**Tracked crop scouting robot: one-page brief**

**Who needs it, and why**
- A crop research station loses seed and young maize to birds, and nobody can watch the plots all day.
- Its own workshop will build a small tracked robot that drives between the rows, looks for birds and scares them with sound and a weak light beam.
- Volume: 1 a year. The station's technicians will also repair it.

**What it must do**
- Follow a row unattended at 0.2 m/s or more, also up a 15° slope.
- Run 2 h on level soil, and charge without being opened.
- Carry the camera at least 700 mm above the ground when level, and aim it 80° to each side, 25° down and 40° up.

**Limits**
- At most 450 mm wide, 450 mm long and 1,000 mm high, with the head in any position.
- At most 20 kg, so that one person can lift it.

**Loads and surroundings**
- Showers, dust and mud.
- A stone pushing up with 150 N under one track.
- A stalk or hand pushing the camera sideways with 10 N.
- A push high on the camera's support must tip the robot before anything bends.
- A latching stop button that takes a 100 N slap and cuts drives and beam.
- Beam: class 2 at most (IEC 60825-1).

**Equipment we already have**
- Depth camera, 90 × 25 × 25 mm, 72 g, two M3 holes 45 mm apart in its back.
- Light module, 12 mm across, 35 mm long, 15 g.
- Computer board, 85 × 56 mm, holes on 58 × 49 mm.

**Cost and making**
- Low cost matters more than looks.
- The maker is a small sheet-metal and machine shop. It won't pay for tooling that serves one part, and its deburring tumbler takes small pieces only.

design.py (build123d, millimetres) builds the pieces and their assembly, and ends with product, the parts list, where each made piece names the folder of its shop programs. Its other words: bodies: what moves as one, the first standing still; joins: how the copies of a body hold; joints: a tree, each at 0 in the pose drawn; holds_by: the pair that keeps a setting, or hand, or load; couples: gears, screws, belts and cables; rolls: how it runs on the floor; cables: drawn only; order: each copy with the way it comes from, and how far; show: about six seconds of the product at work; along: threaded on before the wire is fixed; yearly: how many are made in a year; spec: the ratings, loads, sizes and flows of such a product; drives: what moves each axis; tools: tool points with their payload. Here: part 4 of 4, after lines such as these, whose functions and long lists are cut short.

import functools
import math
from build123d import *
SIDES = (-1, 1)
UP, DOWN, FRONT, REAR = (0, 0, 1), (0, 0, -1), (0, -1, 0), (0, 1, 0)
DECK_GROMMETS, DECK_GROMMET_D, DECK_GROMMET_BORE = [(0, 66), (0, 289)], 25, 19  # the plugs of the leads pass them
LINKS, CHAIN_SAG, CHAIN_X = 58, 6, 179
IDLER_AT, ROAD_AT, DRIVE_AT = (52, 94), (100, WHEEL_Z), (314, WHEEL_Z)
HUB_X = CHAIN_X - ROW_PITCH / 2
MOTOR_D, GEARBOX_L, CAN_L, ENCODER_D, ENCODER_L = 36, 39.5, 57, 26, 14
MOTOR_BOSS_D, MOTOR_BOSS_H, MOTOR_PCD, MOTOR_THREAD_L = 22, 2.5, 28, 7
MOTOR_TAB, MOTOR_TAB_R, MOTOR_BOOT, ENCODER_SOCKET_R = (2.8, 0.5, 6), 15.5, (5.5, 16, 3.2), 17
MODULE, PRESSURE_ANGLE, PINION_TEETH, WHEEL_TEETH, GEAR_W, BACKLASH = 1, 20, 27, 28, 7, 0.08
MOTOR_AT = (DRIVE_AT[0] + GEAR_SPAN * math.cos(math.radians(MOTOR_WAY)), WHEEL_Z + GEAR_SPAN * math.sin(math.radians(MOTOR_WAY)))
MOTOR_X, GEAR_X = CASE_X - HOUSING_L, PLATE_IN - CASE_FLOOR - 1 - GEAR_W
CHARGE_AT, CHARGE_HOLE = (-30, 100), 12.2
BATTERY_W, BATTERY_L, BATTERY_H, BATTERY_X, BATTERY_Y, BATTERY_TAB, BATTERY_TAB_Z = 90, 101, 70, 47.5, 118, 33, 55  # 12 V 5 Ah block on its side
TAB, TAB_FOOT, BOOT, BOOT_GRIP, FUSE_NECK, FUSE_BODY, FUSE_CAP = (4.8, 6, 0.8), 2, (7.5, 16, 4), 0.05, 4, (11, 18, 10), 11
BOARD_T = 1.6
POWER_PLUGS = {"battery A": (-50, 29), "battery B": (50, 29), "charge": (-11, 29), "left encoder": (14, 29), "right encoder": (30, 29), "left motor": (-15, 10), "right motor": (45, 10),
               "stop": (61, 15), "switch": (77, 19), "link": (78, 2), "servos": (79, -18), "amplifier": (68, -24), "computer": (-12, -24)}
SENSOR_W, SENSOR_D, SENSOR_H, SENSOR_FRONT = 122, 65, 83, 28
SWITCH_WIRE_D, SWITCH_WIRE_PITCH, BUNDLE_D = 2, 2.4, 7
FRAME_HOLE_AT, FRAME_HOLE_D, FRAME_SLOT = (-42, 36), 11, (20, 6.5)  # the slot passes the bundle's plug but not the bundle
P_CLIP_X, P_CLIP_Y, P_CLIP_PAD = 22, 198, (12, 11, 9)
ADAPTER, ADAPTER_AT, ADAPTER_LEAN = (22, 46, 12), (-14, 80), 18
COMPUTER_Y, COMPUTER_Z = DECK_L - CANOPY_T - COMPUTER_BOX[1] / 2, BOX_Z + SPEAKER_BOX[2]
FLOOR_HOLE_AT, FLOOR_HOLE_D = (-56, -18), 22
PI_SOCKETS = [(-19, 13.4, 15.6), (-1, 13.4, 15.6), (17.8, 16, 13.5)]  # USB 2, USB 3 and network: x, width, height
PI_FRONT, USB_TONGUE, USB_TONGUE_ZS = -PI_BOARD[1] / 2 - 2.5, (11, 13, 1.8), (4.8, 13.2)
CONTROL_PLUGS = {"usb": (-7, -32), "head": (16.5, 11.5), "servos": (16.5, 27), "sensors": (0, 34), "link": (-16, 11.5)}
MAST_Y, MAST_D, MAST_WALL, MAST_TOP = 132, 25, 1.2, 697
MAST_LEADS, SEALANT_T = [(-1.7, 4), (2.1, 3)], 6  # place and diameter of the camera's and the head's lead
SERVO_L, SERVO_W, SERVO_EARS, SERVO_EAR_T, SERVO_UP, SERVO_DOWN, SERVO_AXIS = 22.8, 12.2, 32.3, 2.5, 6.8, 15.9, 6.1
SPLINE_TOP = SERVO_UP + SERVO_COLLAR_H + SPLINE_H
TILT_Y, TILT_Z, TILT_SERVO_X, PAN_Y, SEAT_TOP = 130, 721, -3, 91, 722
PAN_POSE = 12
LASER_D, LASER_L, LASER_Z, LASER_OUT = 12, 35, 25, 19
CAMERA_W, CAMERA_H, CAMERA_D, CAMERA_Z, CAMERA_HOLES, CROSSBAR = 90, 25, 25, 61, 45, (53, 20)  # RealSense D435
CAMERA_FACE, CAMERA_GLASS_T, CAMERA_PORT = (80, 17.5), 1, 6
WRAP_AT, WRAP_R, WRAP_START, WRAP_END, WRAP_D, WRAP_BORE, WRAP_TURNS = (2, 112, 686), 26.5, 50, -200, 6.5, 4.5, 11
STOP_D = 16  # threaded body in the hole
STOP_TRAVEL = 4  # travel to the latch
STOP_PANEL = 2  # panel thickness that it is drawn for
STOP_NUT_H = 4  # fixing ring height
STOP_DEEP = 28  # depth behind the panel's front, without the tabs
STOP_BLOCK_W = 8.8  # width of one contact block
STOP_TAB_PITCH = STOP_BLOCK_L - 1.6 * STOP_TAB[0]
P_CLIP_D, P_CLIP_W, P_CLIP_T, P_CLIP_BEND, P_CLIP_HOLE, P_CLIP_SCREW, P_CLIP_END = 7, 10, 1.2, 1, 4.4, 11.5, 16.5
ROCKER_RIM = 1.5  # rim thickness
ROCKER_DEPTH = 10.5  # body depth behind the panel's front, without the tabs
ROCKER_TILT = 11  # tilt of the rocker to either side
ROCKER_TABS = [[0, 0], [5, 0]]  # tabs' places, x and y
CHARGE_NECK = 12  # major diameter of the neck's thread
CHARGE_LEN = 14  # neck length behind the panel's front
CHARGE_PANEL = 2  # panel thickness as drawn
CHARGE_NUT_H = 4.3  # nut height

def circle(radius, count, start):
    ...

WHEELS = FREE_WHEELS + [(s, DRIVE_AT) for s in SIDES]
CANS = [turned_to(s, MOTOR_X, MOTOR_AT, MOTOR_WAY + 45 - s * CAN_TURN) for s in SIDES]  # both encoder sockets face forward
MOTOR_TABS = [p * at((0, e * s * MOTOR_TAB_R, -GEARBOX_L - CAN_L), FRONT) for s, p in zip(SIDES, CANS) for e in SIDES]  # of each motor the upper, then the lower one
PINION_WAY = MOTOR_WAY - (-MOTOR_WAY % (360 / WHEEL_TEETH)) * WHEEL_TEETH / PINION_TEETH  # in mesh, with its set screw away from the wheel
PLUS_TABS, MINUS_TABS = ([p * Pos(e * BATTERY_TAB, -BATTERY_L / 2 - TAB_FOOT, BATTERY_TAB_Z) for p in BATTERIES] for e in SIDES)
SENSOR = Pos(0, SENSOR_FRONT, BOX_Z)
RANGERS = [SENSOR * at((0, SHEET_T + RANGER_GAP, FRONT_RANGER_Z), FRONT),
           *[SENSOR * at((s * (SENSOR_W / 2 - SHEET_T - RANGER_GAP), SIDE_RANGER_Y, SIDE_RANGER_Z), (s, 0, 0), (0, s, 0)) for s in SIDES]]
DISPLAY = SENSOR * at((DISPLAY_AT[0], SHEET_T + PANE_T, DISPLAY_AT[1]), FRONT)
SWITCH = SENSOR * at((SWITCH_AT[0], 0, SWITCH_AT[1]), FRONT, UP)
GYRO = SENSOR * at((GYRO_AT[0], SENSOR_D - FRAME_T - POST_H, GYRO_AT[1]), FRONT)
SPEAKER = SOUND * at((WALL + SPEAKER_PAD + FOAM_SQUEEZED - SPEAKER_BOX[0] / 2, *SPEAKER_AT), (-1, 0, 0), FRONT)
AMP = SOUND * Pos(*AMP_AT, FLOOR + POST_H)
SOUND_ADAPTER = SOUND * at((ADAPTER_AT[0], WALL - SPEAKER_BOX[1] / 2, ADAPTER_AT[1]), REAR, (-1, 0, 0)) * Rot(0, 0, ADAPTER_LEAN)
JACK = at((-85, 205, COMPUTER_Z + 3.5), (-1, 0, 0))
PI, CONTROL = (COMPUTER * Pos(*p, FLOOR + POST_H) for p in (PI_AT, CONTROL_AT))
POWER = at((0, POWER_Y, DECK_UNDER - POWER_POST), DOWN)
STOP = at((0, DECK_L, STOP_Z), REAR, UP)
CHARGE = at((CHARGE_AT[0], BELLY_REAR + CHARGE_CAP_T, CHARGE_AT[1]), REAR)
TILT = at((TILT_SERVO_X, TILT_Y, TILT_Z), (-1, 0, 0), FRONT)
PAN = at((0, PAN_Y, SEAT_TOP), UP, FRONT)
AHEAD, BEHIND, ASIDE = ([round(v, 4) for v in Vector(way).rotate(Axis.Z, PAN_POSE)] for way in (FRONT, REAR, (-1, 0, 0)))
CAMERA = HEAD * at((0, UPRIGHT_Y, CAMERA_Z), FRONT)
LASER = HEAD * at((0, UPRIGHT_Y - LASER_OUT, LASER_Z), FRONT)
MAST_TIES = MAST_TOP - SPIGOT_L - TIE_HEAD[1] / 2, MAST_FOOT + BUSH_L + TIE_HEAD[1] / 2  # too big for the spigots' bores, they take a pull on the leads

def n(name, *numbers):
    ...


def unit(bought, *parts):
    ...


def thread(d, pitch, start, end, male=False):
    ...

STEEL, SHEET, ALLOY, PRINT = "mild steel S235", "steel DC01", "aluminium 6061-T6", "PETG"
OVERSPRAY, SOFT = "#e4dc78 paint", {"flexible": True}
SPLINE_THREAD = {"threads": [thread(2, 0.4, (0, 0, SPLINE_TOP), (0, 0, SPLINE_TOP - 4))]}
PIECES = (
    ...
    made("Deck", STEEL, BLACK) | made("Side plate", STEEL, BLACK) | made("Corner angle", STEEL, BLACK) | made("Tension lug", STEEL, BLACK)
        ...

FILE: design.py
    | unit("large or penny washer M5, 20 x 1.2, zinc steel", ("Penny washer", "mild steel", "zinc steel", 2.75))
    | unit("spring lock washer M5, DIN 127 B, 5.1 x 9.2 x 1.2", ("Spring washer", "zinc steel", "zinc steel", 0.36))
    | unit("shaft circlip DIN 471 12 x 1, groove 11.5 x 1.1", ("Circlip", "spring steel", "blackened spring steel", 0.5, SOFT))
    | unit("wrapped composite bush 12 x 14 x 6", ("Pinion bush", "steel, bronze and PTFE", "zinc steel", 1.8))
    | unit("round spacer M2.5 x 3, bore 2.7, outside 5, nylon", ("Display spacer", "pa66", "white plastic", 0.05))
    | unit("round spacer M5 x 2.5, bore 5.3, outside 10, aluminium", ("Cover spacer", "aluminium", "aluminium", 0.38))
    | unit("round spacer M4 x 2.5, bore 4.3, outside 8, aluminium", ("Side spacer", "aluminium", "aluminium", 0.24))
    | unit("polyurethane sealant", ("Mast sealant", "polyurethane", "black rubber", 0.7))
    | unit("polyurethane sealant, in a groove", ("Belly sealant", "polyurethane", "black rubber", 4))
    | unit("polyurethane sealant, round a lead", ("Bundle sealant", "polyurethane", "black rubber", 0.5))
    | unit("polyurethane sealant, painted over", ("Switch sealant", "polyurethane", "#d8d010 paint", 0.2))
    | unit("polyurethane sealant, in a seam", ("Roof sealant", "polyurethane", "#d8d010 paint", 1))
    | unit("polyurethane sealant, round a can", ("Can sealant", "polyurethane", "#d8d010 paint", 0.07))
    | unit("duckbill drain grommet for an 8 mm hole, 1.2 mm panel, EPDM", ("Drain valve", "rubber EPDM", "black rubber", 0.3, SOFT))
    | unit("spiral wrap 6 mm, polyethylene", ("Spiral wrap", "hdpe", "#d8cc48 plastic", 1.5, SOFT))
    | unit("rubber grommet for a 25 mm hole, 25 x 19, 2 mm panel", ("Deck grommet", "rubber", "black rubber", 3, SOFT))
    | unit("blind rubber grommet for a 12 mm hole, 1 mm panel", ("Wall grommet", "rubber", "black rubber", 0.8, SOFT))
    | unit("cable tie 2.5 x 100, nylon, 80 N", ("Cable tie", "pa66", "black plastic", 0.3, SOFT))
    | unit("nylon P-clip 7 mm, 10 wide, M4, black", ("P-clip", "pa6", "black plastic", 0.7, SOFT))
    # Units
    | unit("roller chain 08B-1, simplex, 58 pitches, with connecting link", ("Chain", "steel", "#7a655c steel", 510))
    | unit("planetary gear motor 36 mm, 12 V, 80 rpm, 3 N m, 2.6 A, 100:1, encoder",  # the winding that runs at 8000 rpm without load
           ("Gearbox", "steel and zinc", "steel", 182, {"threads": [thread(3, 0.5, (*p, 0), (*p, -MOTOR_THREAD_L)) for p in circle(MOTOR_PCD / 2, 4, 45)]}),
           ("Motor", "zinc steel", "grey zinc steel", 227), ("Motor shaft", "steel C45", "steel", 11))
    | unit("sealed lead-acid battery 12 V 5 Ah, 90 x 70 x 101", ("Battery", "ABS and lead", "dark grey plastic", 1400))
    | unit("in-line holder with a 7.5 A mini blade fuse, on an insulated 4.8 mm receptacle", ("Battery fuse", "pvc", "red plastic", 7))
    | unit("insulated push-on receptacle 4.8 mm, 15 A", ("Tab boot", "pa66", "black plastic", 0.8))
    | unit("insulated push-on receptacle 2.8 mm, 8 A", ("Motor boot", "pa66", "red plastic", 0.5))
    | unit("DC barrel socket, panel 5.5 x 2.5, M12, 24 V 5 A, with switch tag and tethered cap",
           ("Charge socket", "pa6, glass-filled", "black plastic", 2, {"threads": [thread(CHARGE_NECK, 1, (0, 0, -CHARGE_LEN), (0, 0, 0), True)]}),
           ("Charge socket contacts", "brass, nickel-plated", "nickel", 0.55), ("Charge socket cap", "rubber EPDM", "black rubber", 0.7, SOFT),
           ("Charge socket nut", "brass, nickel-plated", "nickel", 2, {"threads": [thread(CHARGE_NECK, 1, (0, 0, -CHARGE_PANEL - CHARGE_NUT_H), (0, 0, -CHARGE_PANEL))]}))
    | unit("emergency stop button 16 mm, 30 mm head, twist release, 1 NC",
           ("Stop body", "pa6", "black plastic", 5, {"threads": [thread(STOP_D, 1, (0, 0, -9.5), (0, 0, -0.5), True)]}), ("Stop button", "pa6", "red plastic", 6),
           ("Stop nut", "pa6", "grey plastic", 1.5, {"threads": [thread(STOP_D, 1, (0, 0, -STOP_PANEL - STOP_NUT_H), (0, 0, -STOP_PANEL))]}), ("Stop contacts", "pa6", "grey plastic", 5))
    | unit("rectangular rocker switch 15 x 10.5, cut-out 13.5 x 8.5, 1-pole, 3 A", ("Switch housing", "pa66", "#d8d010 plastic", 1.4), ("Switch rocker", "pa66", "#d8d010 plastic", 0.5))
    | unit("ultrasonic ranger module HC-SR04, 5 V 15 mA", ("Ranger", "aluminium and FR4", OVERSPRAY, 8), ("Ranger mesh", "steel", "#4a5648 paint", 0.2))
    | unit("OLED display module 1.3 inch, I2C, 5 V 30 mA", ("Display", "glass and FR4", "#4f7040 plastic", 6))
    | unit("inertial sensor module MPU-6050, I2C, 5 V 4 mA", ("Gyro", "FR4", "blue plastic", 3))
    | unit("amplifier module PAM8403, 5 V 3 W", ("Amplifier", "FR4", "green plastic", 6))
    | unit("USB sound adapter in a white case, 5 V 50 mA", ("Sound adapter", "abs", "white plastic", 12))
    | unit("weatherproof loudspeaker 52 x 52 x 32, 4 ohm, 5 W", ("Speaker frame", "zinc steel", "zinc steel", 104), ("Speaker cone", "PP", "#20281c plastic", 1.4, SOFT))
    | unit("3.5 mm jack plug, moulded on its lead", ("Jack grip", "pvc", "black plastic", 2), ("Jack pin", "brass", "nickel", 1))
    | unit("single-board computer Raspberry Pi 4 with heat sink, 5 V 7 W", ("Computer", "FR4", "green plastic", 34), ("Computer sockets", "steel", "nickel", 16),
           ("USB 3 tongue", "pbt", "blue plastic", 0.2), ("USB 2 tongue", "pbt", "black plastic", 0.2))
    | unit("digital micro servo Savox SH-0255MG, metal gears, ball bearing, 0.3 N m at 4.8 V, 1.2 A", ("Tilt servo", "pa6, glass-filled", "#dcd25a plastic", 15.1),
           ("Tilt servo output", "brass", "brass", 0.7, SPLINE_THREAD))
    | unit("hobby servo micro 13 g, metal gears, 0.18 N m, 5 V 0.8 A", ("Pan servo", "pa6, glass-filled", "#dcd25a plastic", 12.7), ("Pan servo output", "brass", "brass", 0.7, SPLINE_THREAD))
    | unit("aluminium servo horn, single arm, 21 teeth", ("Tilt horn", ALLOY, OVERSPRAY, 1)) | unit("aluminium servo horn, cross, 21 teeth", ("Pan horn", ALLOY, OVERSPRAY, 1))
    | unit("laser module 12 x 35, 650 nm, 1 mW class 2, 5 V 30 mA", ("Laser", "brass", "#d9c96a paint", 15))
    | unit("depth camera Intel RealSense D435, USB-C, 5 V 3.5 W",
           ("Camera", "aluminium", "aluminium", 66, {"threads": [thread(3, 0.5, (s * CAMERA_HOLES / 2, 0, 0), (s * CAMERA_HOLES / 2, 0, 4)) for s in SIDES]}),
           ("Camera face", "glass", "#141a3c plastic", 5), ("Camera lens", "glass", "#7f8cb4 plastic", 0.04), ("Camera projector", "glass", "#20c8c0 plastic", 0.04))
    | unit("USB 3 lead, type A to type C, 1 m", ("Camera plug", "pvc", "black plastic", 3))
)

WHEEL_NAMES = ["left idler", "left road wheel", "right idler", "right road wheel", "left drive", "right drive"]
PINION_NAMES = ["left pinion", "right pinion"]


def wheel_copies(k):
    """The hub, the two sprockets and the screws of wheel k, counted from 1."""
    return [f"Idler hub-{k}" if k <= 4 else f"Drive hub-{k - 4}", *n("Sprocket", 2 * k - 1, 2 * k), *n("Sprocket screw", 3 * k - 2, 3 * k - 1, 3 * k)]


BODIES = {
    "frame": ["Deck-1"],
    **{WHEEL_NAMES[k - 1]: wheel_copies(k) + n("Bearing outer ring", 2 * k - 1, 2 * k) for k in (1, 2, 3, 4)},
    **{WHEEL_NAMES[k + 3]: wheel_copies(k + 4) + [f"{name}-{k}" for name in ("Drive shaft", "Hub set screw", "Main bearing inner ring", "Tail bearing inner ring")] for k in (1, 2)},
    **{PINION_NAMES[k - 1]: [f"{name}-{k}" for name in ("Pinion", "Motor shaft", "Pinion set screw")] for k in (1, 2)},
    "tilt arm": ["Tilt arm-1", "Tilt horn-1", "Tilt servo output-1", "Spline screw-1", "Pan servo-1", *n("Tilt horn screw", 1, 2), *n("Servo screw", 3, 4)],
    "head": ["Camera bracket-1", "Pan horn-1", "Pan servo output-1", "Spline screw-2", *n("Pan horn screw", 1, 2, 3, 4), "Laser-1", "Laser screw-1", "Camera-1", "Camera face-1",
             *n("Camera lens", 1, 2, 3), "Camera projector-1", *n("Camera screw", 1, 2), "Camera plug-1"],
    "stop button": ["Stop button-1"],
    "rocker": ["Switch rocker-1"],
}

JOINS = [
    *[[f"Tension lug-{k}", f"Side plate-{k}", "weld"] for k in (1, 2)],  # MIG fillets
    *[[rib, "Belly box-1", "weld"] for rib in n("Belly rib", 1, 2, 3, 4)],  # TIG
    *[[bolt, "Belly box-1", "weld"] for bolt in n("Cover bolt", 1, 2, 3, 4)],  # heads tacked, so that the cover comes off with one spanner
    *[[piece, "Canopy-1", "weld"] for piece in n("Canopy gusset", 1, 2, 3, 4)],  # TIG
    ["Mast socket-1", "Mast strap-1", "weld"],  # MIG fillet round the notch
    ["Guard end-1", "Left guard-1", "weld"], ["Guard end-2", "Right guard-1", "weld"],  # TIG
    *[[f"Bearing outer ring-{k}", f"Idler hub-{(k + 1) // 2}", "glue"] for k in range(1, 9)],  # retaining compound
    *[[f"{name} bearing inner ring-{k}", f"Drive shaft-{k}", "glue"] for name in ("Main", "Tail") for k in (1, 2)],  # retaining compound
    *[[f"Circlip-{k}", f"Stub axle-{k}", "snap"] for k in (1, 2, 3, 4)],
    *[[f"Pinion bush-{k}", f"Gear case-{k}", "press"] for k in (1, 2)],
    *[[f"Dowel-{k}", f"Gear case-{(k + 1) // 2}", "press"] for k in (1, 2, 3, 4)],
    *[[piece, "Belly box-1", "press"] for piece in n("Stay nut", 1, 2) + n("Flange nut", *range(1, 7)) + n("Battery strap stud", 1, 2, 3, 4) + n("Standoff", *range(1, 7))],  # self-clinching
    *[[f"{name}-{k}", f"Battery-{k}", "press"] for name in ("Battery fuse", "Tab boot") for k in (1, 2)],  # pushed on by hand and held by the receptacle's spring
    *[[f"Motor boot-{k}", f"Motor-{(k + 1) // 2}", "press"] for k in (1, 2, 3, 4)],  # likewise
    *[[f"Insert-{k}", host, "press"] for k, host in enumerate(2 * ["Sensor frame-1"] + 5 * ["Speaker box-1"] + 4 * ["Computer box-1"], 1)],  # knurled and set hot
    ["Switch housing-1", "Sensor box-1", "snap"],
    ["Camera plug-1", "Camera-1", "press"],  # plugged in by hand and held by the socket's springs
    *[[f"Ranger pad-{k}", f"Ranger-{(k + 1) // 2}", "glue"] for k in range(1, 7)],  # self-adhesive
    *[[piece, "Belly box-1", "glue"] for piece in n("Battery pad", 1, 2, 3, 4) + n("Motor seal", 1, 2)],  # self-adhesive
    ["Belly gasket-1", "Belly cover-1", "glue"],  # self-adhesive
    ["Drain valve-1", "Belly cover-1", "snap"],
    ["Mast sealant-1", "Head base-1", "glue"], ["Belly sealant-1", "Belly box-1", "glue"], ["Bundle sealant-1", "Sensor frame-1", "glue"],
    *[[piece, "Sensor box-1", "glue"] for piece in ["Roof sealant-1", "Switch sealant-1", *n("Can sealant", *range(1, 7))]],
    ["Roof sealant-1", "Sensor frame-1", "glue"], *[[f"Can sealant-{k}", f"{name}-{(k + 1) // 2}", "glue"] for name in ("Ranger", "Ranger seat") for k in range(1, 7)],  # it cures in its gap, and sticks to both sides
    ["Display pane-1", "Sensor box-1", "glue"],  # on a film of clear sealant, all round the window and the four holes
    ["Sound adapter-1", "Speaker box-1", "glue"],  # double-sided tape
    ["Computer sockets-1", "Computer-1", "solder"],  # as sold, like the tongues in them
    *[[f"USB {kind} tongue-{k}", "Computer sockets-1", "press"] for kind in (2, 3) for k in (1, 2)],
]


def put(copies, way=None, travel=None, **more):
    return {"put": [copies] if isinstance(copies, str) else copies, **({"from": list(way), "travel": travel} if way else {}), **more}


def group(name, *steps):
    return {"group": name, "steps": list(steps)}


def bearing(k, name="Bearing"):
    return [f"{name} inner ring-{k}", f"{name} outer ring-{k}"]


def wheel_steps(k, out, inward):
    hub, inner, outer, *screws = wheel_copies(k)
    seats = [put(bearing(2 * k - 1), inward, 10), put(bearing(2 * k), out, 10)] if k <= 4 else []
    return group(f"{WHEEL_NAMES[k - 1]} sprockets", put(hub), *seats, put(inner, inward, 35), put(outer, out, 15), put(screws, out, 30)), put(f"@{WHEEL_NAMES[k - 1]} sprockets", out, 50)


def track(k, side):
    out, inward = (SIDES[k - 1], 0, 0), (-SIDES[k - 1], 0, 0)
    pair, three, four = (range(count * (k - 1) + 1, count * k + 1) for count in (2, 3, 4))
    return group(
        f"{side} track", put(f"Side plate-{k}"), put(f"Tension lug-{k}", inward, 20),
        group(f"{side} shaft", put(f"Drive shaft-{k}"), put(bearing(k, "Tail bearing"), inward, 10)),
        group(f"{side} case", put(f"Gear case-{k}"), put(f"Pinion bush-{k}", out, 10), put(n("Dowel", *pair), inward, 10)),
        group(f"{side} pinion", put(f"Pinion-{k}"), put(f"Pinion set screw-{k}", (0, *circle(1, 1, PINION_WAY)[0]), 20)),
        group(f"{side} motor", put(f"Bearing housing-{k}"), put([f"Gearbox-{k}", f"Motor-{k}", f"Motor shaft-{k}"], inward, 25), put(n("Motor screw", *four), out, 15),
              put(f"@{side} pinion", out, 20), put(f"@{side} shaft", out, 25), put(f"@{side} case", out, 70), put(n("Gear case screw", *pair), inward, 20)),
        put(f"@{side} motor", inward, 50), put(f"Bearing cap-{k}", out, 55), put(bearing(k, "Main bearing"), out, 45),
        put(n("Bearing washer", *three), out, 10), put(n("Bearing cap screw", *three), out, 30),
        put(f"Axle doubler-{k}", inward, 10), put(f"Doubler bolt-{k}", inward, 15), put(f"Doubler nut-{k}", out, 10),
        put(n("Guard post", *pair), out, 20), put(n("Post bolt", *pair), inward, 15),
        put(n("Stub axle", *pair), out, 25), put(f"Tension yoke-{k}", inward, 20), put(n("Axle nut", *pair), inward, 20),
        put(f"Tension nut-{k}", REAR, 10), put(f"Tension screw-{k}", REAR, 40),
        *[step for wheel in (*pair, k + 4) for step in wheel_steps(wheel, out, inward)],
        put(n("Circlip", *pair), out, 10), put(f"Hub set screw-{k}", REAR, 30))


LEFT, RIGHT = (-1, 0, 0), (1, 0, 0)
ORDER = [
    put("Deck-1"), put(n("Deck grommet", 1, 2), UP, 10),
    group("belly", put("Belly box-1"), put(n("Belly rib", 1, 2), FRONT, 15), put(n("Belly rib", 3, 4), REAR, 15), put("Stay nut-1", RIGHT, 10), put("Stay nut-2", LEFT, 10),
          *[put(n("Flange nut", k, k + 1, k + 2), path=[[0, 0, 5], [-20 * s, 0, 0], [0, 0, -20]]) for k, s in zip((1, 4), SIDES)],
          put(n("Cover bolt", 1, 2, 3, 4), UP, 15), put(n("Battery strap stud", 1, 2, 3, 4), UP, 12), put(n("Standoff", *range(1, 7)), UP, 16),
          put(n("Battery pad", 1, 2, 3, 4), DOWN, 90), put("Motor seal-1", LEFT, 10), put("Motor seal-2", RIGHT, 10),
          put(["Charge socket-1", "Charge socket contacts-1", "Charge socket cap-1"], REAR, 25), put("Charge socket nut-1", FRONT, 20)),
    put("@belly", DOWN, 20), put(n("Hanger bolt", 1, 2), UP, 15), put(n("Hanger nut", 1, 2), DOWN, 10), put("Belly sealant-1", in_place="poured"),
    group("speaker plinth", put("Speaker plinth-1"), put(n("Plinth O-ring", 3, 4, 5, 6), DOWN, 10)), put("@speaker plinth", UP, 20),
    group("sound", put("Speaker box-1"), put(n("Insert", 3, 4, 5, 6), DOWN, 10), put("Insert-7", UP, 10), put("Speaker gasket-1", path=[[10, 0, 0], [0, 0, 100]]),
          put(["Speaker frame-1", "Speaker cone-1"], path=[[10, 0, 0], [0, 0, 100]]),
          put(n("Speaker screw", 1, 2, 3, 4), RIGHT, 12), put("Amplifier-1", UP, 90), put(n("Board screw", 3, 4), UP, 10)),
    put("@sound", UP, 20), put(n("Speaker box screw", 1, 2, 3, 4), DOWN, 30),
    put("Sound adapter-1", path=[[0, 5, 0], [0, 0, 40]]),
    group("sensor plinth", put("Sensor plinth-1"), put(n("Plinth O-ring", 1, 2), DOWN, 10)), put("@sensor plinth", UP, 20),
    group("back", put("Sensor frame-1"), put(n("Insert", 1, 2), DOWN, 10), put("Gyro-1", FRONT, 60), put(n("Board screw", 1, 2), FRONT, 10), put("Cable tie-1", in_place="tied")),
    group("sensors", put("Sensor box-1"), put("Wall grommet-1", UP, 10), put(["Switch housing-1", "Switch rocker-1"], FRONT, 20), put("Switch sealant-1", in_place="poured"),
          put("Display pane-1", REAR, 70),
          put("Ranger seat-1", REAR, 70), put(["Ranger-1", *n("Ranger mesh", 1, 2)], REAR, 70), put(n("Ranger pad", 1, 2), REAR, 70),
          *[put(copies, path=[[x, 0, 0], [0, 70, 0]]) for k, x in [(2, 14), (3, -14)]
            for copies in (f"Ranger seat-{k}", [f"Ranger-{k}", *n("Ranger mesh", 2 * k - 1, 2 * k)], n("Ranger pad", 2 * k - 1, 2 * k))],
          put(["Display slotted screw-1", "Display screw-1"], FRONT, 12), put(n("Display spacer", 1, 2), REAR, 10), put("Display-1", REAR, 70), put(n("Display nut", 1, 2), REAR, 10),
          put("@back", REAR, 70), *[put(piece, in_place="poured") for piece in ["Roof sealant-1", "Bundle sealant-1", *n("Can sealant", *range(1, 7))]]),
    put("@sensors", UP, 20), put(n("Sensor box screw", 1, 2), DOWN, 30),
    group("computer", put("Computer box-1"), put(n("Insert", 8, 9, 10, 11), REAR, 10),
          put(["Computer-1", "Computer sockets-1", *n("USB 3 tongue", 1, 2), *n("USB 2 tongue", 1, 2)], UP, 70), put("Controller board-1", UP, 70),
          put(n("Board screw", *range(5, 13)), UP, 10)),
    put("@computer", UP, 20), put("P-clip-1", UP, 15), put("P-clip screw-1", UP, 12),
    group("mast foot", put("Mast strap-1"), put("Mast socket-1", REAR, 25)),
    put("@mast foot", UP, 120), put(n("Mast bolt", 1, 2, 3, 4), DOWN, 20), put(n("Mast nut", 1, 2, 3, 4), UP, 15),
    group("bracket", put("Camera bracket-1"), put("Pan horn-1", DOWN, 10), put(n("Pan horn screw", 1, 2, 3, 4), DOWN, 10)),
    group("arm", put("Tilt arm-1"), put("Tilt horn-1", LEFT, 10), put(n("Tilt horn screw", 1, 2), LEFT, 10), put(["Pan servo-1", "Pan servo output-1"], UP, 25),
          put(n("Servo screw", 3, 4), UP, 10)),
    group("base", put("Head base-1"), put("Cable tie-2", in_place="tied")),
    group("bush", put("Mast bush-1"), put(n("Mast clamp nut", 1, 2), REAR, 10), put("Cable tie-3", in_place="tied")),
    group("mast", put("Mast tube-1"), put("@bush", DOWN, 170), put("@base", UP, 25), put("Mast screw-1", REAR, 10), put("Mast sealant-1", in_place="poured"),
          put(["Tilt servo-1", "Tilt servo output-1"], LEFT, 25), put(n("Servo screw", 1, 2), LEFT, 10),
          put("@arm", LEFT, 30), put("Spline screw-1", LEFT, 10), put("@bracket", UP, 10), put("Spline screw-2", UP, 10), put("Laser-1", AHEAD, 40), put("Laser screw-1", UP, 10),
          put(["Camera-1", "Camera face-1", *n("Camera lens", 1, 2, 3), "Camera projector-1"], AHEAD, 10), put(n("Camera screw", 1, 2), BEHIND, 10), put("Camera plug-1", ASIDE, 12)),
    put("@mast", UP, 170), put(n("Mast clamp bolt", 1, 2), REAR, 15), put("Spiral wrap-1", in_place="wound"),
    group("canopy", put("Canopy-1"), put(n("Canopy gusset", 1, 3), LEFT, 10), put(n("Canopy gusset", 2, 4), RIGHT, 10),
          put(["Stop body-1", "Stop button-1"], REAR, 50), put("Stop nut-1", FRONT, 160), put("Stop contacts-1", FRONT, 160)),
    put("@canopy", path=[[0, 0, 5], [0, 170, 0]]), put(n("Wall screw", 1, 2, 3, 4), REAR, 12),
    put("Computer lid-1", path=[[0, 0, 8.5], [0, -28, 0], [220, 0, 0]]), put(n("Lid screw", 1, 3), LEFT, 12), put(n("Lid screw", 2, 4), RIGHT, 12),
    *[put(n("Corner angle", k, k + 2), path=[[0, 0, -5], [70 * s, 0, 0]]) for k, s in zip((1, 2), SIDES)],
    put(n("Penny washer", 1, 2), UP, 10), put(n("Deck bolt", 1, 2, 3, 4), UP, 25), put(n("Deck nut", 1, 2, 3, 4), DOWN, 20),
    put(["Jack grip-1", "Jack pin-1"], LEFT, 40),
    *[step for k, s, side in zip((1, 2), SIDES, ("left", "right")) for step in [
        track(k, side), put(f"@{side} track", (s, 0, 0), 150), put(n("Side bolt", k, k + 2), (s, 0, 0), 25),
        *[put(f"{name}-{k + 1 + e}", path=[[-16 * s, 0, 0], [0, 40 * e, 0]]) for name in ("Spring washer", "Side nut") for e in SIDES]]],
    put(n("Stay", 1, 2), DOWN, 80), put("Stay bolt-1", LEFT, 60), put("Stay bolt-2", RIGHT, 60),
    *[put(chain, in_place="wound") for chain in n("Chain", 1, 2)],  # laid round its sprockets open, and closed by its connecting link
    group("left hood", put("Left guard-1"), put("Guard end-1", REAR, 15)), put("@left hood", path=[[0, 0, 20], [-80, 0, 0]]), put(n("Guard bolt", 1, 2), LEFT, 15),
    group("right hood", put("Right guard-1"), put("Guard end-2", REAR, 15)), put("@right hood", path=[[0, 0, 20], [80, 0, 0]]), put(n("Guard bolt", 3, 4), RIGHT, 15),
    *[put(f"Motor boot-{k}", path=[[x, 0, 0], [0, 0, 5], [0, -45, 0], [0, 0, -70]]) for k, x in [(3, -8), (1, 8)]],
    *[put(f"Motor boot-{k}", path=[[x, 0, 0], [0, 0, -40]]) for k, x in [(4, -8), (2, 8)]],
    put("Power board-1", DOWN, 90), put(n("Power board screw", *range(1, 7)), DOWN, 10),
    put(n("Battery", 1, 2), DOWN, 90), put(n("Battery strap", 1, 2), DOWN, 90), put(n("Battery strap nut", 1, 2, 3, 4), DOWN, 12),
    put(n("Tab boot", 1, 2), REAR, 10), put(n("Battery fuse", 1, 2), REAR, 10),
    group("cover", put("Belly cover-1"), put("Belly gasket-1", UP, 10), put(n("Cover spacer", 1, 2, 3, 4), UP, 10), put(n("Side spacer", *range(1, 7)), UP, 10),
          put("Drain valve-1", UP, 10)),
    put("@cover", DOWN, 15), put(n("Cover nut", 1, 2, 3, 4), DOWN, 10), put(n("Cover screw", *range(1, 7)), DOWN, 10),
]


def cable(d, finish, *points):
    """A lead through (body, place, direction) points."""
    return {"d": d, "finish": finish, "through": [[body, [round(v, 2) for v in Vector(p)], [round(v, 3) for v in Vector(way).normalized()]] for body, p, way in points]}


def bent(d, *corners):
    """Points of a lead that runs straight between the corners and bends round each at 3.2 diameters."""
    corners = [Vector(p) for p in corners]
    legs = [(b - a).normalized() for a, b in zip(corners, corners[1:])]
    points = [(corners[0], legs[0])]
    for corner, before, after in zip(corners[1:], legs, legs[1:]):
        reach = 3.2 * d * math.tan(math.radians(before.get_angle(after)) / 2)
        points += [(corner - before * reach, before), (corner + after * reach, after)]
    return [("frame", p, way) for p, way in [*points, (corners[-1], legs[-1])]]


def flowing(*places):
    """Points of a lead that hangs in a smooth curve."""
    places = [Vector(p) for p in places]
    legs = [(b - a).normalized() for a, b in zip(places, places[1:])]
    return [("frame", p, before + after) for p, before, after in zip(places, legs[:1] + legs, legs + legs[-1:])]


def lead(d, finish, *corners):
    return cable(d, finish, *bent(d, *corners))


def on(place, *point):
    return (place * Pos(*point)).position


def down_to(board, plug, high, pin=0):
    """The last two corners of a lead that comes squarely into a plug on a board."""
    pad = on(board, plug[0] + pin, plug[1], BOARD_T)
    return (pad.X, pad.Y, high), pad


def to_power(plug, high, pin=0):
    return down_to(POWER, POWER_PLUGS[plug], high, pin)


def through_deck(dx, dy, high, low):
    """Down the rear grommet, then forward between the power board's edge and the motors, so that the lead hangs lower than its plug."""
    y = DECK_GROMMETS[1][1] + dy
    return [(dx, y, high), (dx, y, 103), (dx, y - 20, low)]

def from_motor(tab, plug, pin, high):
    """Straight out of its receptacle, then forward past the other motor's encoder and receptacles."""
    turn = on(tab, 0, -MOTOR_BOOT[1] - 7, 0)
    return [on(tab, 0, -MOTOR_BOOT[1], 0), turn, (turn.X, turn.Y - 14, high), *down_to(POWER, (POWER_PLUGS[plug][0], POWER_PLUGS[plug][1] + pin), high)]


def through_floor(dx, dy, high, low):
    """Down through the computer box's floor."""
    return [(FLOOR_HOLE_AT[0] + dx, COMPUTER_Y + FLOOR_HOLE_AT[1] + dy, z) for z in (high, low)]


def from_header(y, high):
    pin = on(PI, -24.5, y, BOARD_T + 8.5)
    return pin, (pin.X, pin.Y, high)


def to_adapter(s):
    return [on(SOUND_ADAPTER, s * ADAPTER[0] / 4, -ADAPTER[1] / 2 - out, ADAPTER[2] / 2) for out in (20, -2)]


CAN_END, GREY_Z = -GEARBOX_L - CAN_L, COMPUTER_Z + P_CLIP_T + P_CLIP_D / 2
FUSE_END, TAB_Z = -BOOT[1] - FUSE_NECK - FUSE_BODY[1], PLUS_TABS[0].position.Z
STOP_TABS = [on(STOP, -STOP_BLOCK_W / 2, s * STOP_TAB_PITCH / 2, -STOP_DEEP - 4) for s in SIDES]
(CAMERA_LEAD_X, CAMERA_LEAD_D), (HEAD_LEAD_X, HEAD_LEAD_D) = MAST_LEADS
SPLICE = on(SENSOR, FRAME_HOLE_AT[0], SENSOR_D - 12, FRAME_HOLE_AT[1])
TO_SPLICE = SPLICE - Vector(0, 14, 0), SPLICE
WRAP = [("frame", Vector(WRAP_AT) + Vector(WRAP_R, 0, 0).rotate(Axis.Y, -a), Vector(0, 0, -1).rotate(Axis.Y, -a)) for a in range(WRAP_START, WRAP_END - 1, -50)]
RED, DARK, WHITE, GREY, WRAPPED = "red plastic", "black rubber", "white plastic", "#8c8f88 plastic", "#d8cc48 plastic"

# Rails:
#   12 V, 15 A   both batteries in parallel, each through a 7.5 A fuse on its plus tab; the charge socket joins through a blocking diode and a 5 A fuse, so its pin is dead
#                and a reversed plug draws nothing. It takes a plain 14.7 V 1.5 A lead-acid charger; a plug in it opens its switch tag, which puts both bridges to sleep
#   12 V, 7 A    motor rail, through its own 7.5 A fuse and clamped by a suppressor diode; no contact switches it, and both bridges sleep until the run rail is up
#   12 V, 2.7 A  through a 3 A fuse, the rocker switch and the low-voltage cut-off to converter A and the stop button. The cut-off, a MOSFET and a voltage monitor,
#                opens at 10.8 V and closes again at 12.2 V; open, it leaves 0.1 mA on the batteries
#   12 V, 1.5 A  run rail, behind the stop button's NC contact: both relay coils, both bridges' wake input and converter B
#   5 V, 3 A     converter A: computer (1.4 A), over USB the camera (0.7 A), and the controller's logic with rangers, display, gyro and encoders (0.15 A)
#   5 V, 3 A     converter B, dead while the stop is pressed: servos (1.2 and 0.8 A stalled), laser, amplifier (0.6 A), and the bridges' current reference
# Loads and inputs:
#   track motors     a bridge of four 60 V MOSFETs each, whose DRV8701 sets the dead time and chops at 3.5 A whatever the controller asks; two 0.75 mm2 wires with receptacles on the motor's tabs.
#                    A changeover relay in each motor's lead takes it off its bridge at a stop or switch-off, and shorts it through 1 ohm as a brake
#   track encoders   a four-core lead each, then the link cable to controller inputs PD2, PD4, PD7 and PB0
#   servos, laser    a supply lead of their own to the controller; outputs PB1, PB2 and a transistor on PB4; head lead, up the mast and through the spiral wrap
#   rangers, display, gyro   controller PB5, PC0 to PC2 and I2C; grey bundle
#   camera           computer's USB 3; its own lead down the mast
#   speaker          amplifier, fed by the USB sound adapter or by the spare jack; two single wires
#   stop button      two single wires. It cuts all four drives and the laser; the controller reads the run rail on ADC6 and the battery on PC3, and after a stop it waits for a new start.
#                    At 11 V it stops the drives and has the computer shut down, ahead of the cut-off
# Each circuit has a plug of its own kind: batteries XT30, charge Micro-Fit 3, motors VH 2, stop VH 3, switch XH 2, computer XH 4, servos XA 2, amplifier PH 2, encoders PH 4, link PHD 12
CABLES = [
    *[lead(2.5, RED, on(tab, 0, FUSE_END, 0), on(tab, 0, FUSE_END - 9, 0), (s * BATTERY_X - 2.5, on(tab, 0, FUSE_END - 9, 0).Y, TAB_Z), *to_power(plug, TAB_Z, -2.5))
      for s, tab, plug in zip(SIDES, PLUS_TABS, ("battery A", "battery B"))],
    *[lead(2.5, DARK, on(tab, 0, -BOOT[1], 0), (tab.position.X, to_power(plug, TAB_Z)[1].Y, TAB_Z), *to_power(plug, TAB_Z, 2.5)) for tab, plug in zip(MINUS_TABS, ("battery A", "battery B"))],
    lead(3.5, RED, on(CHARGE, 0, 0, -CHARGE_LEN - 3), (CHARGE_AT[0], 270, CHARGE_AT[1]), (CHARGE_AT[0], 270, 64), (CHARGE_AT[0], 208, 64), *to_power("charge", 64)),
    *[lead(2, colour, *from_motor(tab, plug, 2 * e, high)) for plug, tabs, heights in [("left motor", MOTOR_TABS[:2], (69, 33)), ("right motor", MOTOR_TABS[2:], (73, 38))]
      for tab, high, e, colour in zip(tabs, heights, SIDES, (RED, DARK))],
    *[lead(3, GREY, *[on(can, ENCODER_SOCKET_R + out, 0, CAN_END - ENCODER_L / 2) for out in (-2, 15)], (s * 8.5, 235, 63 + s), *to_power(plug, 63 + s))
      for s, can, plug in zip(SIDES, CANS, ("left encoder", "right encoder"))],
    *[lead(SWITCH_WIRE_D, RED, on(SWITCH, x, 0, -ROCKER_DEPTH - 4), on(SWITCH, x, 0, -27),
           *[(s * SWITCH_WIRE_PITCH / 2, y, z) for y, z in [(DECK_GROMMETS[0][1], on(SWITCH, x, 0, 0).Z), (DECK_GROMMETS[0][1], 108), (180, 108), (180, 70 + s)]],
           *to_power("switch", 70 + s, 1.25 * s)) for s, (x, _) in zip(SIDES[::-1], ROCKER_TABS)],
    *[lead(1.6, DARK, tab, *through_deck(tab.X, dy, tab.Z, low), *to_power("stop", low, 4 * s)) for s, tab, dy, low in zip(SIDES, STOP_TABS, (2, 1), (46, 73))],
    lead(3, RED, on(AMP, -7.5, -5, BOARD_T + 7), on(AMP, -7.5, -5, 24), *through_deck(4, 5, 165, 73), *to_power("amplifier", 73)),
    lead(3, RED, *down_to(CONTROL, CONTROL_PLUGS["servos"], 276)[::-1], *through_floor(-5, 0, 276, 192), *through_deck(1, 7, 192, 52), *to_power("servos", 52)),
    lead(3.5, RED, *from_header(31, 262), *through_floor(0, 4, 262, 200), *through_deck(-7, -1, 200, 74), *to_power("computer", 74)),
    lead(5.5, GREY, *down_to(CONTROL, CONTROL_PLUGS["link"], 270)[::-1], *through_floor(3, -3, 270, 196), *through_deck(-2, -6, 196, 56), *to_power("link", 56)),
    lead(2.5, WHITE, on(PI, PI_SOCKETS[0][0], PI_FRONT + 1, BOARD_T + 11), (-33, 225, 238.6), (-22, 225, 200), (-22, 222, 160), *to_adapter(1)),
    lead(2.5, WHITE, *to_adapter(-1)[::-1], on(AMP, -7.5, 5, 30), on(AMP, -7.5, 5, BOARD_T + 7)),
    *[lead(1.6, colour, on(SPEAKER, 5 * s, 22, -8.5), on(SPEAKER, 5 * s, 31, -8.5), on(AMP, 7.5, -2 * s, 52), on(AMP, 7.5, -2 * s, BOARD_T + 7)) for s, colour in zip(SIDES, (RED, DARK))],
    *[cable(1.4, WHITE, ("frame", on(JACK, 0, 0.7 * s, -29), RIGHT),
            *flowing(*[(x, y + s, z) for x, y, z in [(-56, 205, 220.5), (-47, 208, 227), (-47, 214, 237), (-39, 219, 242), (-31, 219, 232), (-25, 219, 212), (5, 230, 180)]])[1:],
            ("frame", on(AMP, -7.5, s, BOARD_T + 7), DOWN)) for s in SIDES],
    cable(3, WHITE, ("frame", on(PI, PI_SOCKETS[0][0], PI_FRONT + 1, BOARD_T + 2.6), FRONT), ("frame", (-18, 216, 229), RIGHT), ("frame", (19, 216, 231), RIGHT),
          ("frame", on(CONTROL, *CONTROL_PLUGS["usb"], BOARD_T + 4), REAR)),
    cable(1.5, WRAPPED, *bent(1.5, *from_header(0, 293)), *flowing((-38.5, 282, 293), (-39, 265, 300), (-41, 236, 295), (-44, 227, 277), (-51, 225, 252), (-77, 224, 228), (-98, 224, 218),
                                                                  (-121, 224, 208), (-144, 224, 209))[1:]),  # a spare jumper
    cable(2.5, DARK, *flowing((-144, 224, 209), (-157, 224, 215))),  # its sleeve

    cable(BUNDLE_D, GREY, ("frame", SPLICE, REAR), ("frame", SPLICE + Vector(0, 12, 0), REAR),
          *flowing((-42, 96, 165), (-46, 118, 173), (-42, 138, 194), (-22, 150, 208), (6, 162, 217), (P_CLIP_X, 178, GREY_Z))[1:-1],
          *bent(BUNDLE_D, (P_CLIP_X, 190, GREY_Z), (P_CLIP_X, 212, GREY_Z), (P_CLIP_X, 266, 266), *down_to(CONTROL, CONTROL_PLUGS["sensors"], 266))),
    lead(2.5, GREY, on(RANGERS[0], 0, 13, -3), on(RANGERS[0], 0, 26, -3), *TO_SPLICE),
    *[lead(2.5, GREY, on(p, 0, 13, -3), on(p, 0, 34, -3), (-25, 48, 190), *TO_SPLICE) for p in RANGERS[1:]],
    lead(2.5, GREY, on(DISPLAY, 0, 14.8, -10), on(DISPLAY, 0, 14.8, -22), SPLICE - Vector(0, 22, 0), SPLICE),
    lead(2.5, GREY, on(GYRO, 0, -6, BOARD_T + 8), on(GYRO, 0, -6, 26), SPLICE - Vector(0, 22, 0), SPLICE),

    # Both leads from the mast dip below their sockets before they pass under the roof, so that water drips off them outside
    cable(CAMERA_LEAD_D, "#141a2c plastic", ("head", on(CAMERA, -CAMERA_W / 2 - 24, 0, CAMERA_PORT), ASIDE),
          *flowing((-68, 82, 798), (-96, 84, 789), (-122, 93, 772), (-133, 105, 744), (-126, 112, 725), (-108, 118, 717), (-86, 125, 724), (-63, 130, 731), (-39, 137, 733), (-23, 141, 724),
                   (-9, 136, 709), (CAMERA_LEAD_X, MAST_Y, 695))[1:-1],
          *[("frame", (CAMERA_LEAD_X, MAST_Y, z), DOWN) for z in (695, MAST_TIES[0])],
          *bent(CAMERA_LEAD_D, (CAMERA_LEAD_X, MAST_Y, MAST_TIES[1]), (CAMERA_LEAD_X, MAST_Y, 221), (-15, 220, 240), on(PI, PI_SOCKETS[1][0], PI_FRONT + 1, BOARD_T + 12))),
    cable(HEAD_LEAD_D, WRAPPED, *bent(HEAD_LEAD_D, *down_to(CONTROL, CONTROL_PLUGS["head"], 256)[::-1], (32, 232, 248), (HEAD_LEAD_X, MAST_Y, 228), (HEAD_LEAD_X, MAST_Y, MAST_TIES[1])),
          *[("frame", (HEAD_LEAD_X, MAST_Y, z), UP) for z in (MAST_TIES[0], 695)], ("frame", (5, 127.5, 706), (0.2, -0.75, 0.6)), ("frame", (10, 116, 711), (0.7, -0.7, 0)), WRAP[0]),
    cable(WRAP_BORE, WRAPPED, *WRAP),  # the head lead's slack, in the spiral wrap
    *[cable(1, WRAPPED, ("frame", on(TILT, SERVO_AXIS - 2, k, 4 - SERVO_DOWN), FRONT), ("frame", (11, 116, 718 + k), (0.5, -0.6, -0.6)), WRAP[0]) for k in (-1, 0, 1)],
    *[cable(1, WRAPPED, WRAP[-1], ("frame", (-17, 108, 702 + k), (1, -1.5, 0)), ("tilt arm", (-8, 83, 705 + k), (0.4, -1, 0.2)),
            ("tilt arm", on(PAN, SERVO_AXIS - 2, 0, 4 + k - SERVO_DOWN), REAR)) for k in (-1, 0, 1)],
    *[cable(1, WHITE, WRAP[-1], ("frame", (-22 + s / 2, 119, 720), UP), ("head", (-16 - s / 2, 124, 748), (0.3, 0, 1)), ("head", on(LASER, 2 * s, 0, -LASER_L), AHEAD)) for s in SIDES],
]

product = {
    "name": "Tracked crop scouting robot",
    "yearly": 1,
    "pieces": PIECES,
    "bodies": BODIES,
    "joins": JOINS,
    "joints": [
        *[{"name": name, "type": "hinge", "on": "frame", "moves": name, "at": [s * HUB_X, *w], "axis": [1, 0, 0]} for name, (s, w) in zip(WHEEL_NAMES, WHEELS)],
        *[{"name": name, "type": "hinge", "on": "frame", "moves": name, "at": [s * GEAR_X, *MOTOR_AT], "axis": [1, 0, 0]} for name, s in zip(PINION_NAMES, SIDES)],
        {"name": "tilt", "type": "hinge", "on": "frame", "moves": "tilt arm", "at": [TILT_SERVO_X - SPLINE_TOP, TILT_Y, TILT_Z], "axis": [-1, 0, 0], "range": [-30, 45]},
        {"name": "pan", "type": "hinge", "on": "tilt arm", "moves": "head", "at": [0, PAN_Y, SEAT_TOP + SPLINE_TOP], "axis": [0, 0, 1], "range": [-90 - PAN_POSE, 90 - PAN_POSE]},
        {"name": "stop", "type": "slide", "on": "frame", "moves": "stop button", "at": list(STOP.position), "axis": [0, -1, 0], "range": [0, STOP_TRAVEL], "holds_by": ["Stop button-1", "Stop body-1"]},
        {"name": "switch", "type": "hinge", "on": "frame", "moves": "rocker", "at": list(on(SWITCH, 0, 0, ROCKER_RIM / 2)), "axis": [-1, 0, 0], "range": [0, 2 * ROCKER_TILT],
         "holds_by": ["Switch rocker-1", "Switch housing-1"]},
    ],
    "couples": [{"follows": WHEEL_NAMES[k - 1], "drive": WHEEL_NAMES[3 + (k + 1) // 2], "between": [f"Sprocket-{2 * k}", f"Sprocket-{8 + 2 * ((k + 1) // 2)}"], "belt": f"Chain-{(k + 1) // 2}"}
                for k in (1, 2, 3, 4)]
               + [{"follows": PINION_NAMES[k - 1], "drive": WHEEL_NAMES[k + 3], "ratio": -WHEEL_TEETH / PINION_TEETH, "between": [f"Pinion-{k}", f"Drive shaft-{k}"]} for k in (1, 2)],
    "rolls": {"along": [0, -1, 0], "wheels": [["left drive", "Sprocket-10"], ["right drive", "Sprocket-12"]]},
    "drives": [  # its bridge limits each track motor to 3.5 A, which is 4 N m, and the spur stage's 28 : 27 makes up for its own loss; a servo is rated at a third of its stall torque, and its speed is the one commanded
        *[{"joint": WHEEL_NAMES[k + 3], "by": [f"Gearbox-{k}", f"Motor shaft-{k}"], "rated": 3, "peak": 4, "speed": 460} for k in (1, 2)],
        {"joint": "tilt", "by": ["Tilt servo-1", "Tilt servo output-1"], "rated": 0.1, "peak": 0.3, "speed": 60},
        {"joint": "pan", "by": ["Pan servo-1", "Pan servo output-1"], "rated": 0.06, "peak": 0.18, "speed": 60},
    ],
    "tools": [{"on": "Camera-1", "at": list((CAMERA * Pos(0, 0, CAMERA_D)).position), "payload_kg": 0}],  # camera and laser are all its payload, and are pieces of the head
    "cables": CABLES,
    "order": ORDER,
    "show": [
        {"move": {"switch": 2 * ROCKER_TILT}, "seconds": 0.3},
        {"move": {"roll": 350}, "seconds": 1.7},
        {"move": {"pan": -75, "tilt": -25}, "seconds": 1},
        {"move": {"pan": 75, "tilt": 35}, "seconds": 1.5},
        {"light": True, "seconds": 0.5},
        {"move": {"pan": 0, "tilt": 0, "roll": 600}, "seconds": 1.5},
    ],
    "spec": {
        "grams": 17200,
        "volts": 12,
        "run_hours": 1.9,  # 3.5 A on level soil, from two thirds of 10 Ah
        "loads": [
            *[{"on": "Mast tube-1", "newtons": newtons, "way": list(way), "at": [0, MAST_Y, MAST_TOP]} for newtons, way in [(34, REAR), (48, RIGHT)]],  # pushes that tip it over
            {"on": "Camera-1", "newtons": 10, "way": list(RIGHT), "at": list(on(CAMERA, 0, 0, CAMERA_D / 2))},  # a stalk or a hand brushes the head
            {"on": "Stop body-1", "newtons": 100, "way": list(FRONT)},  # a slap
            *[{"on": copy, "newtons": 150, "way": list(UP), "at": [-CHAIN_X, *wheel]} for copy, wheel in [("Stub axle-2", ROAD_AT), ("Drive shaft-1", DRIVE_AT)]],  # a stone under one wheel
            {"joint": "left drive", "newton_metres": 4},
        ],
    },
}
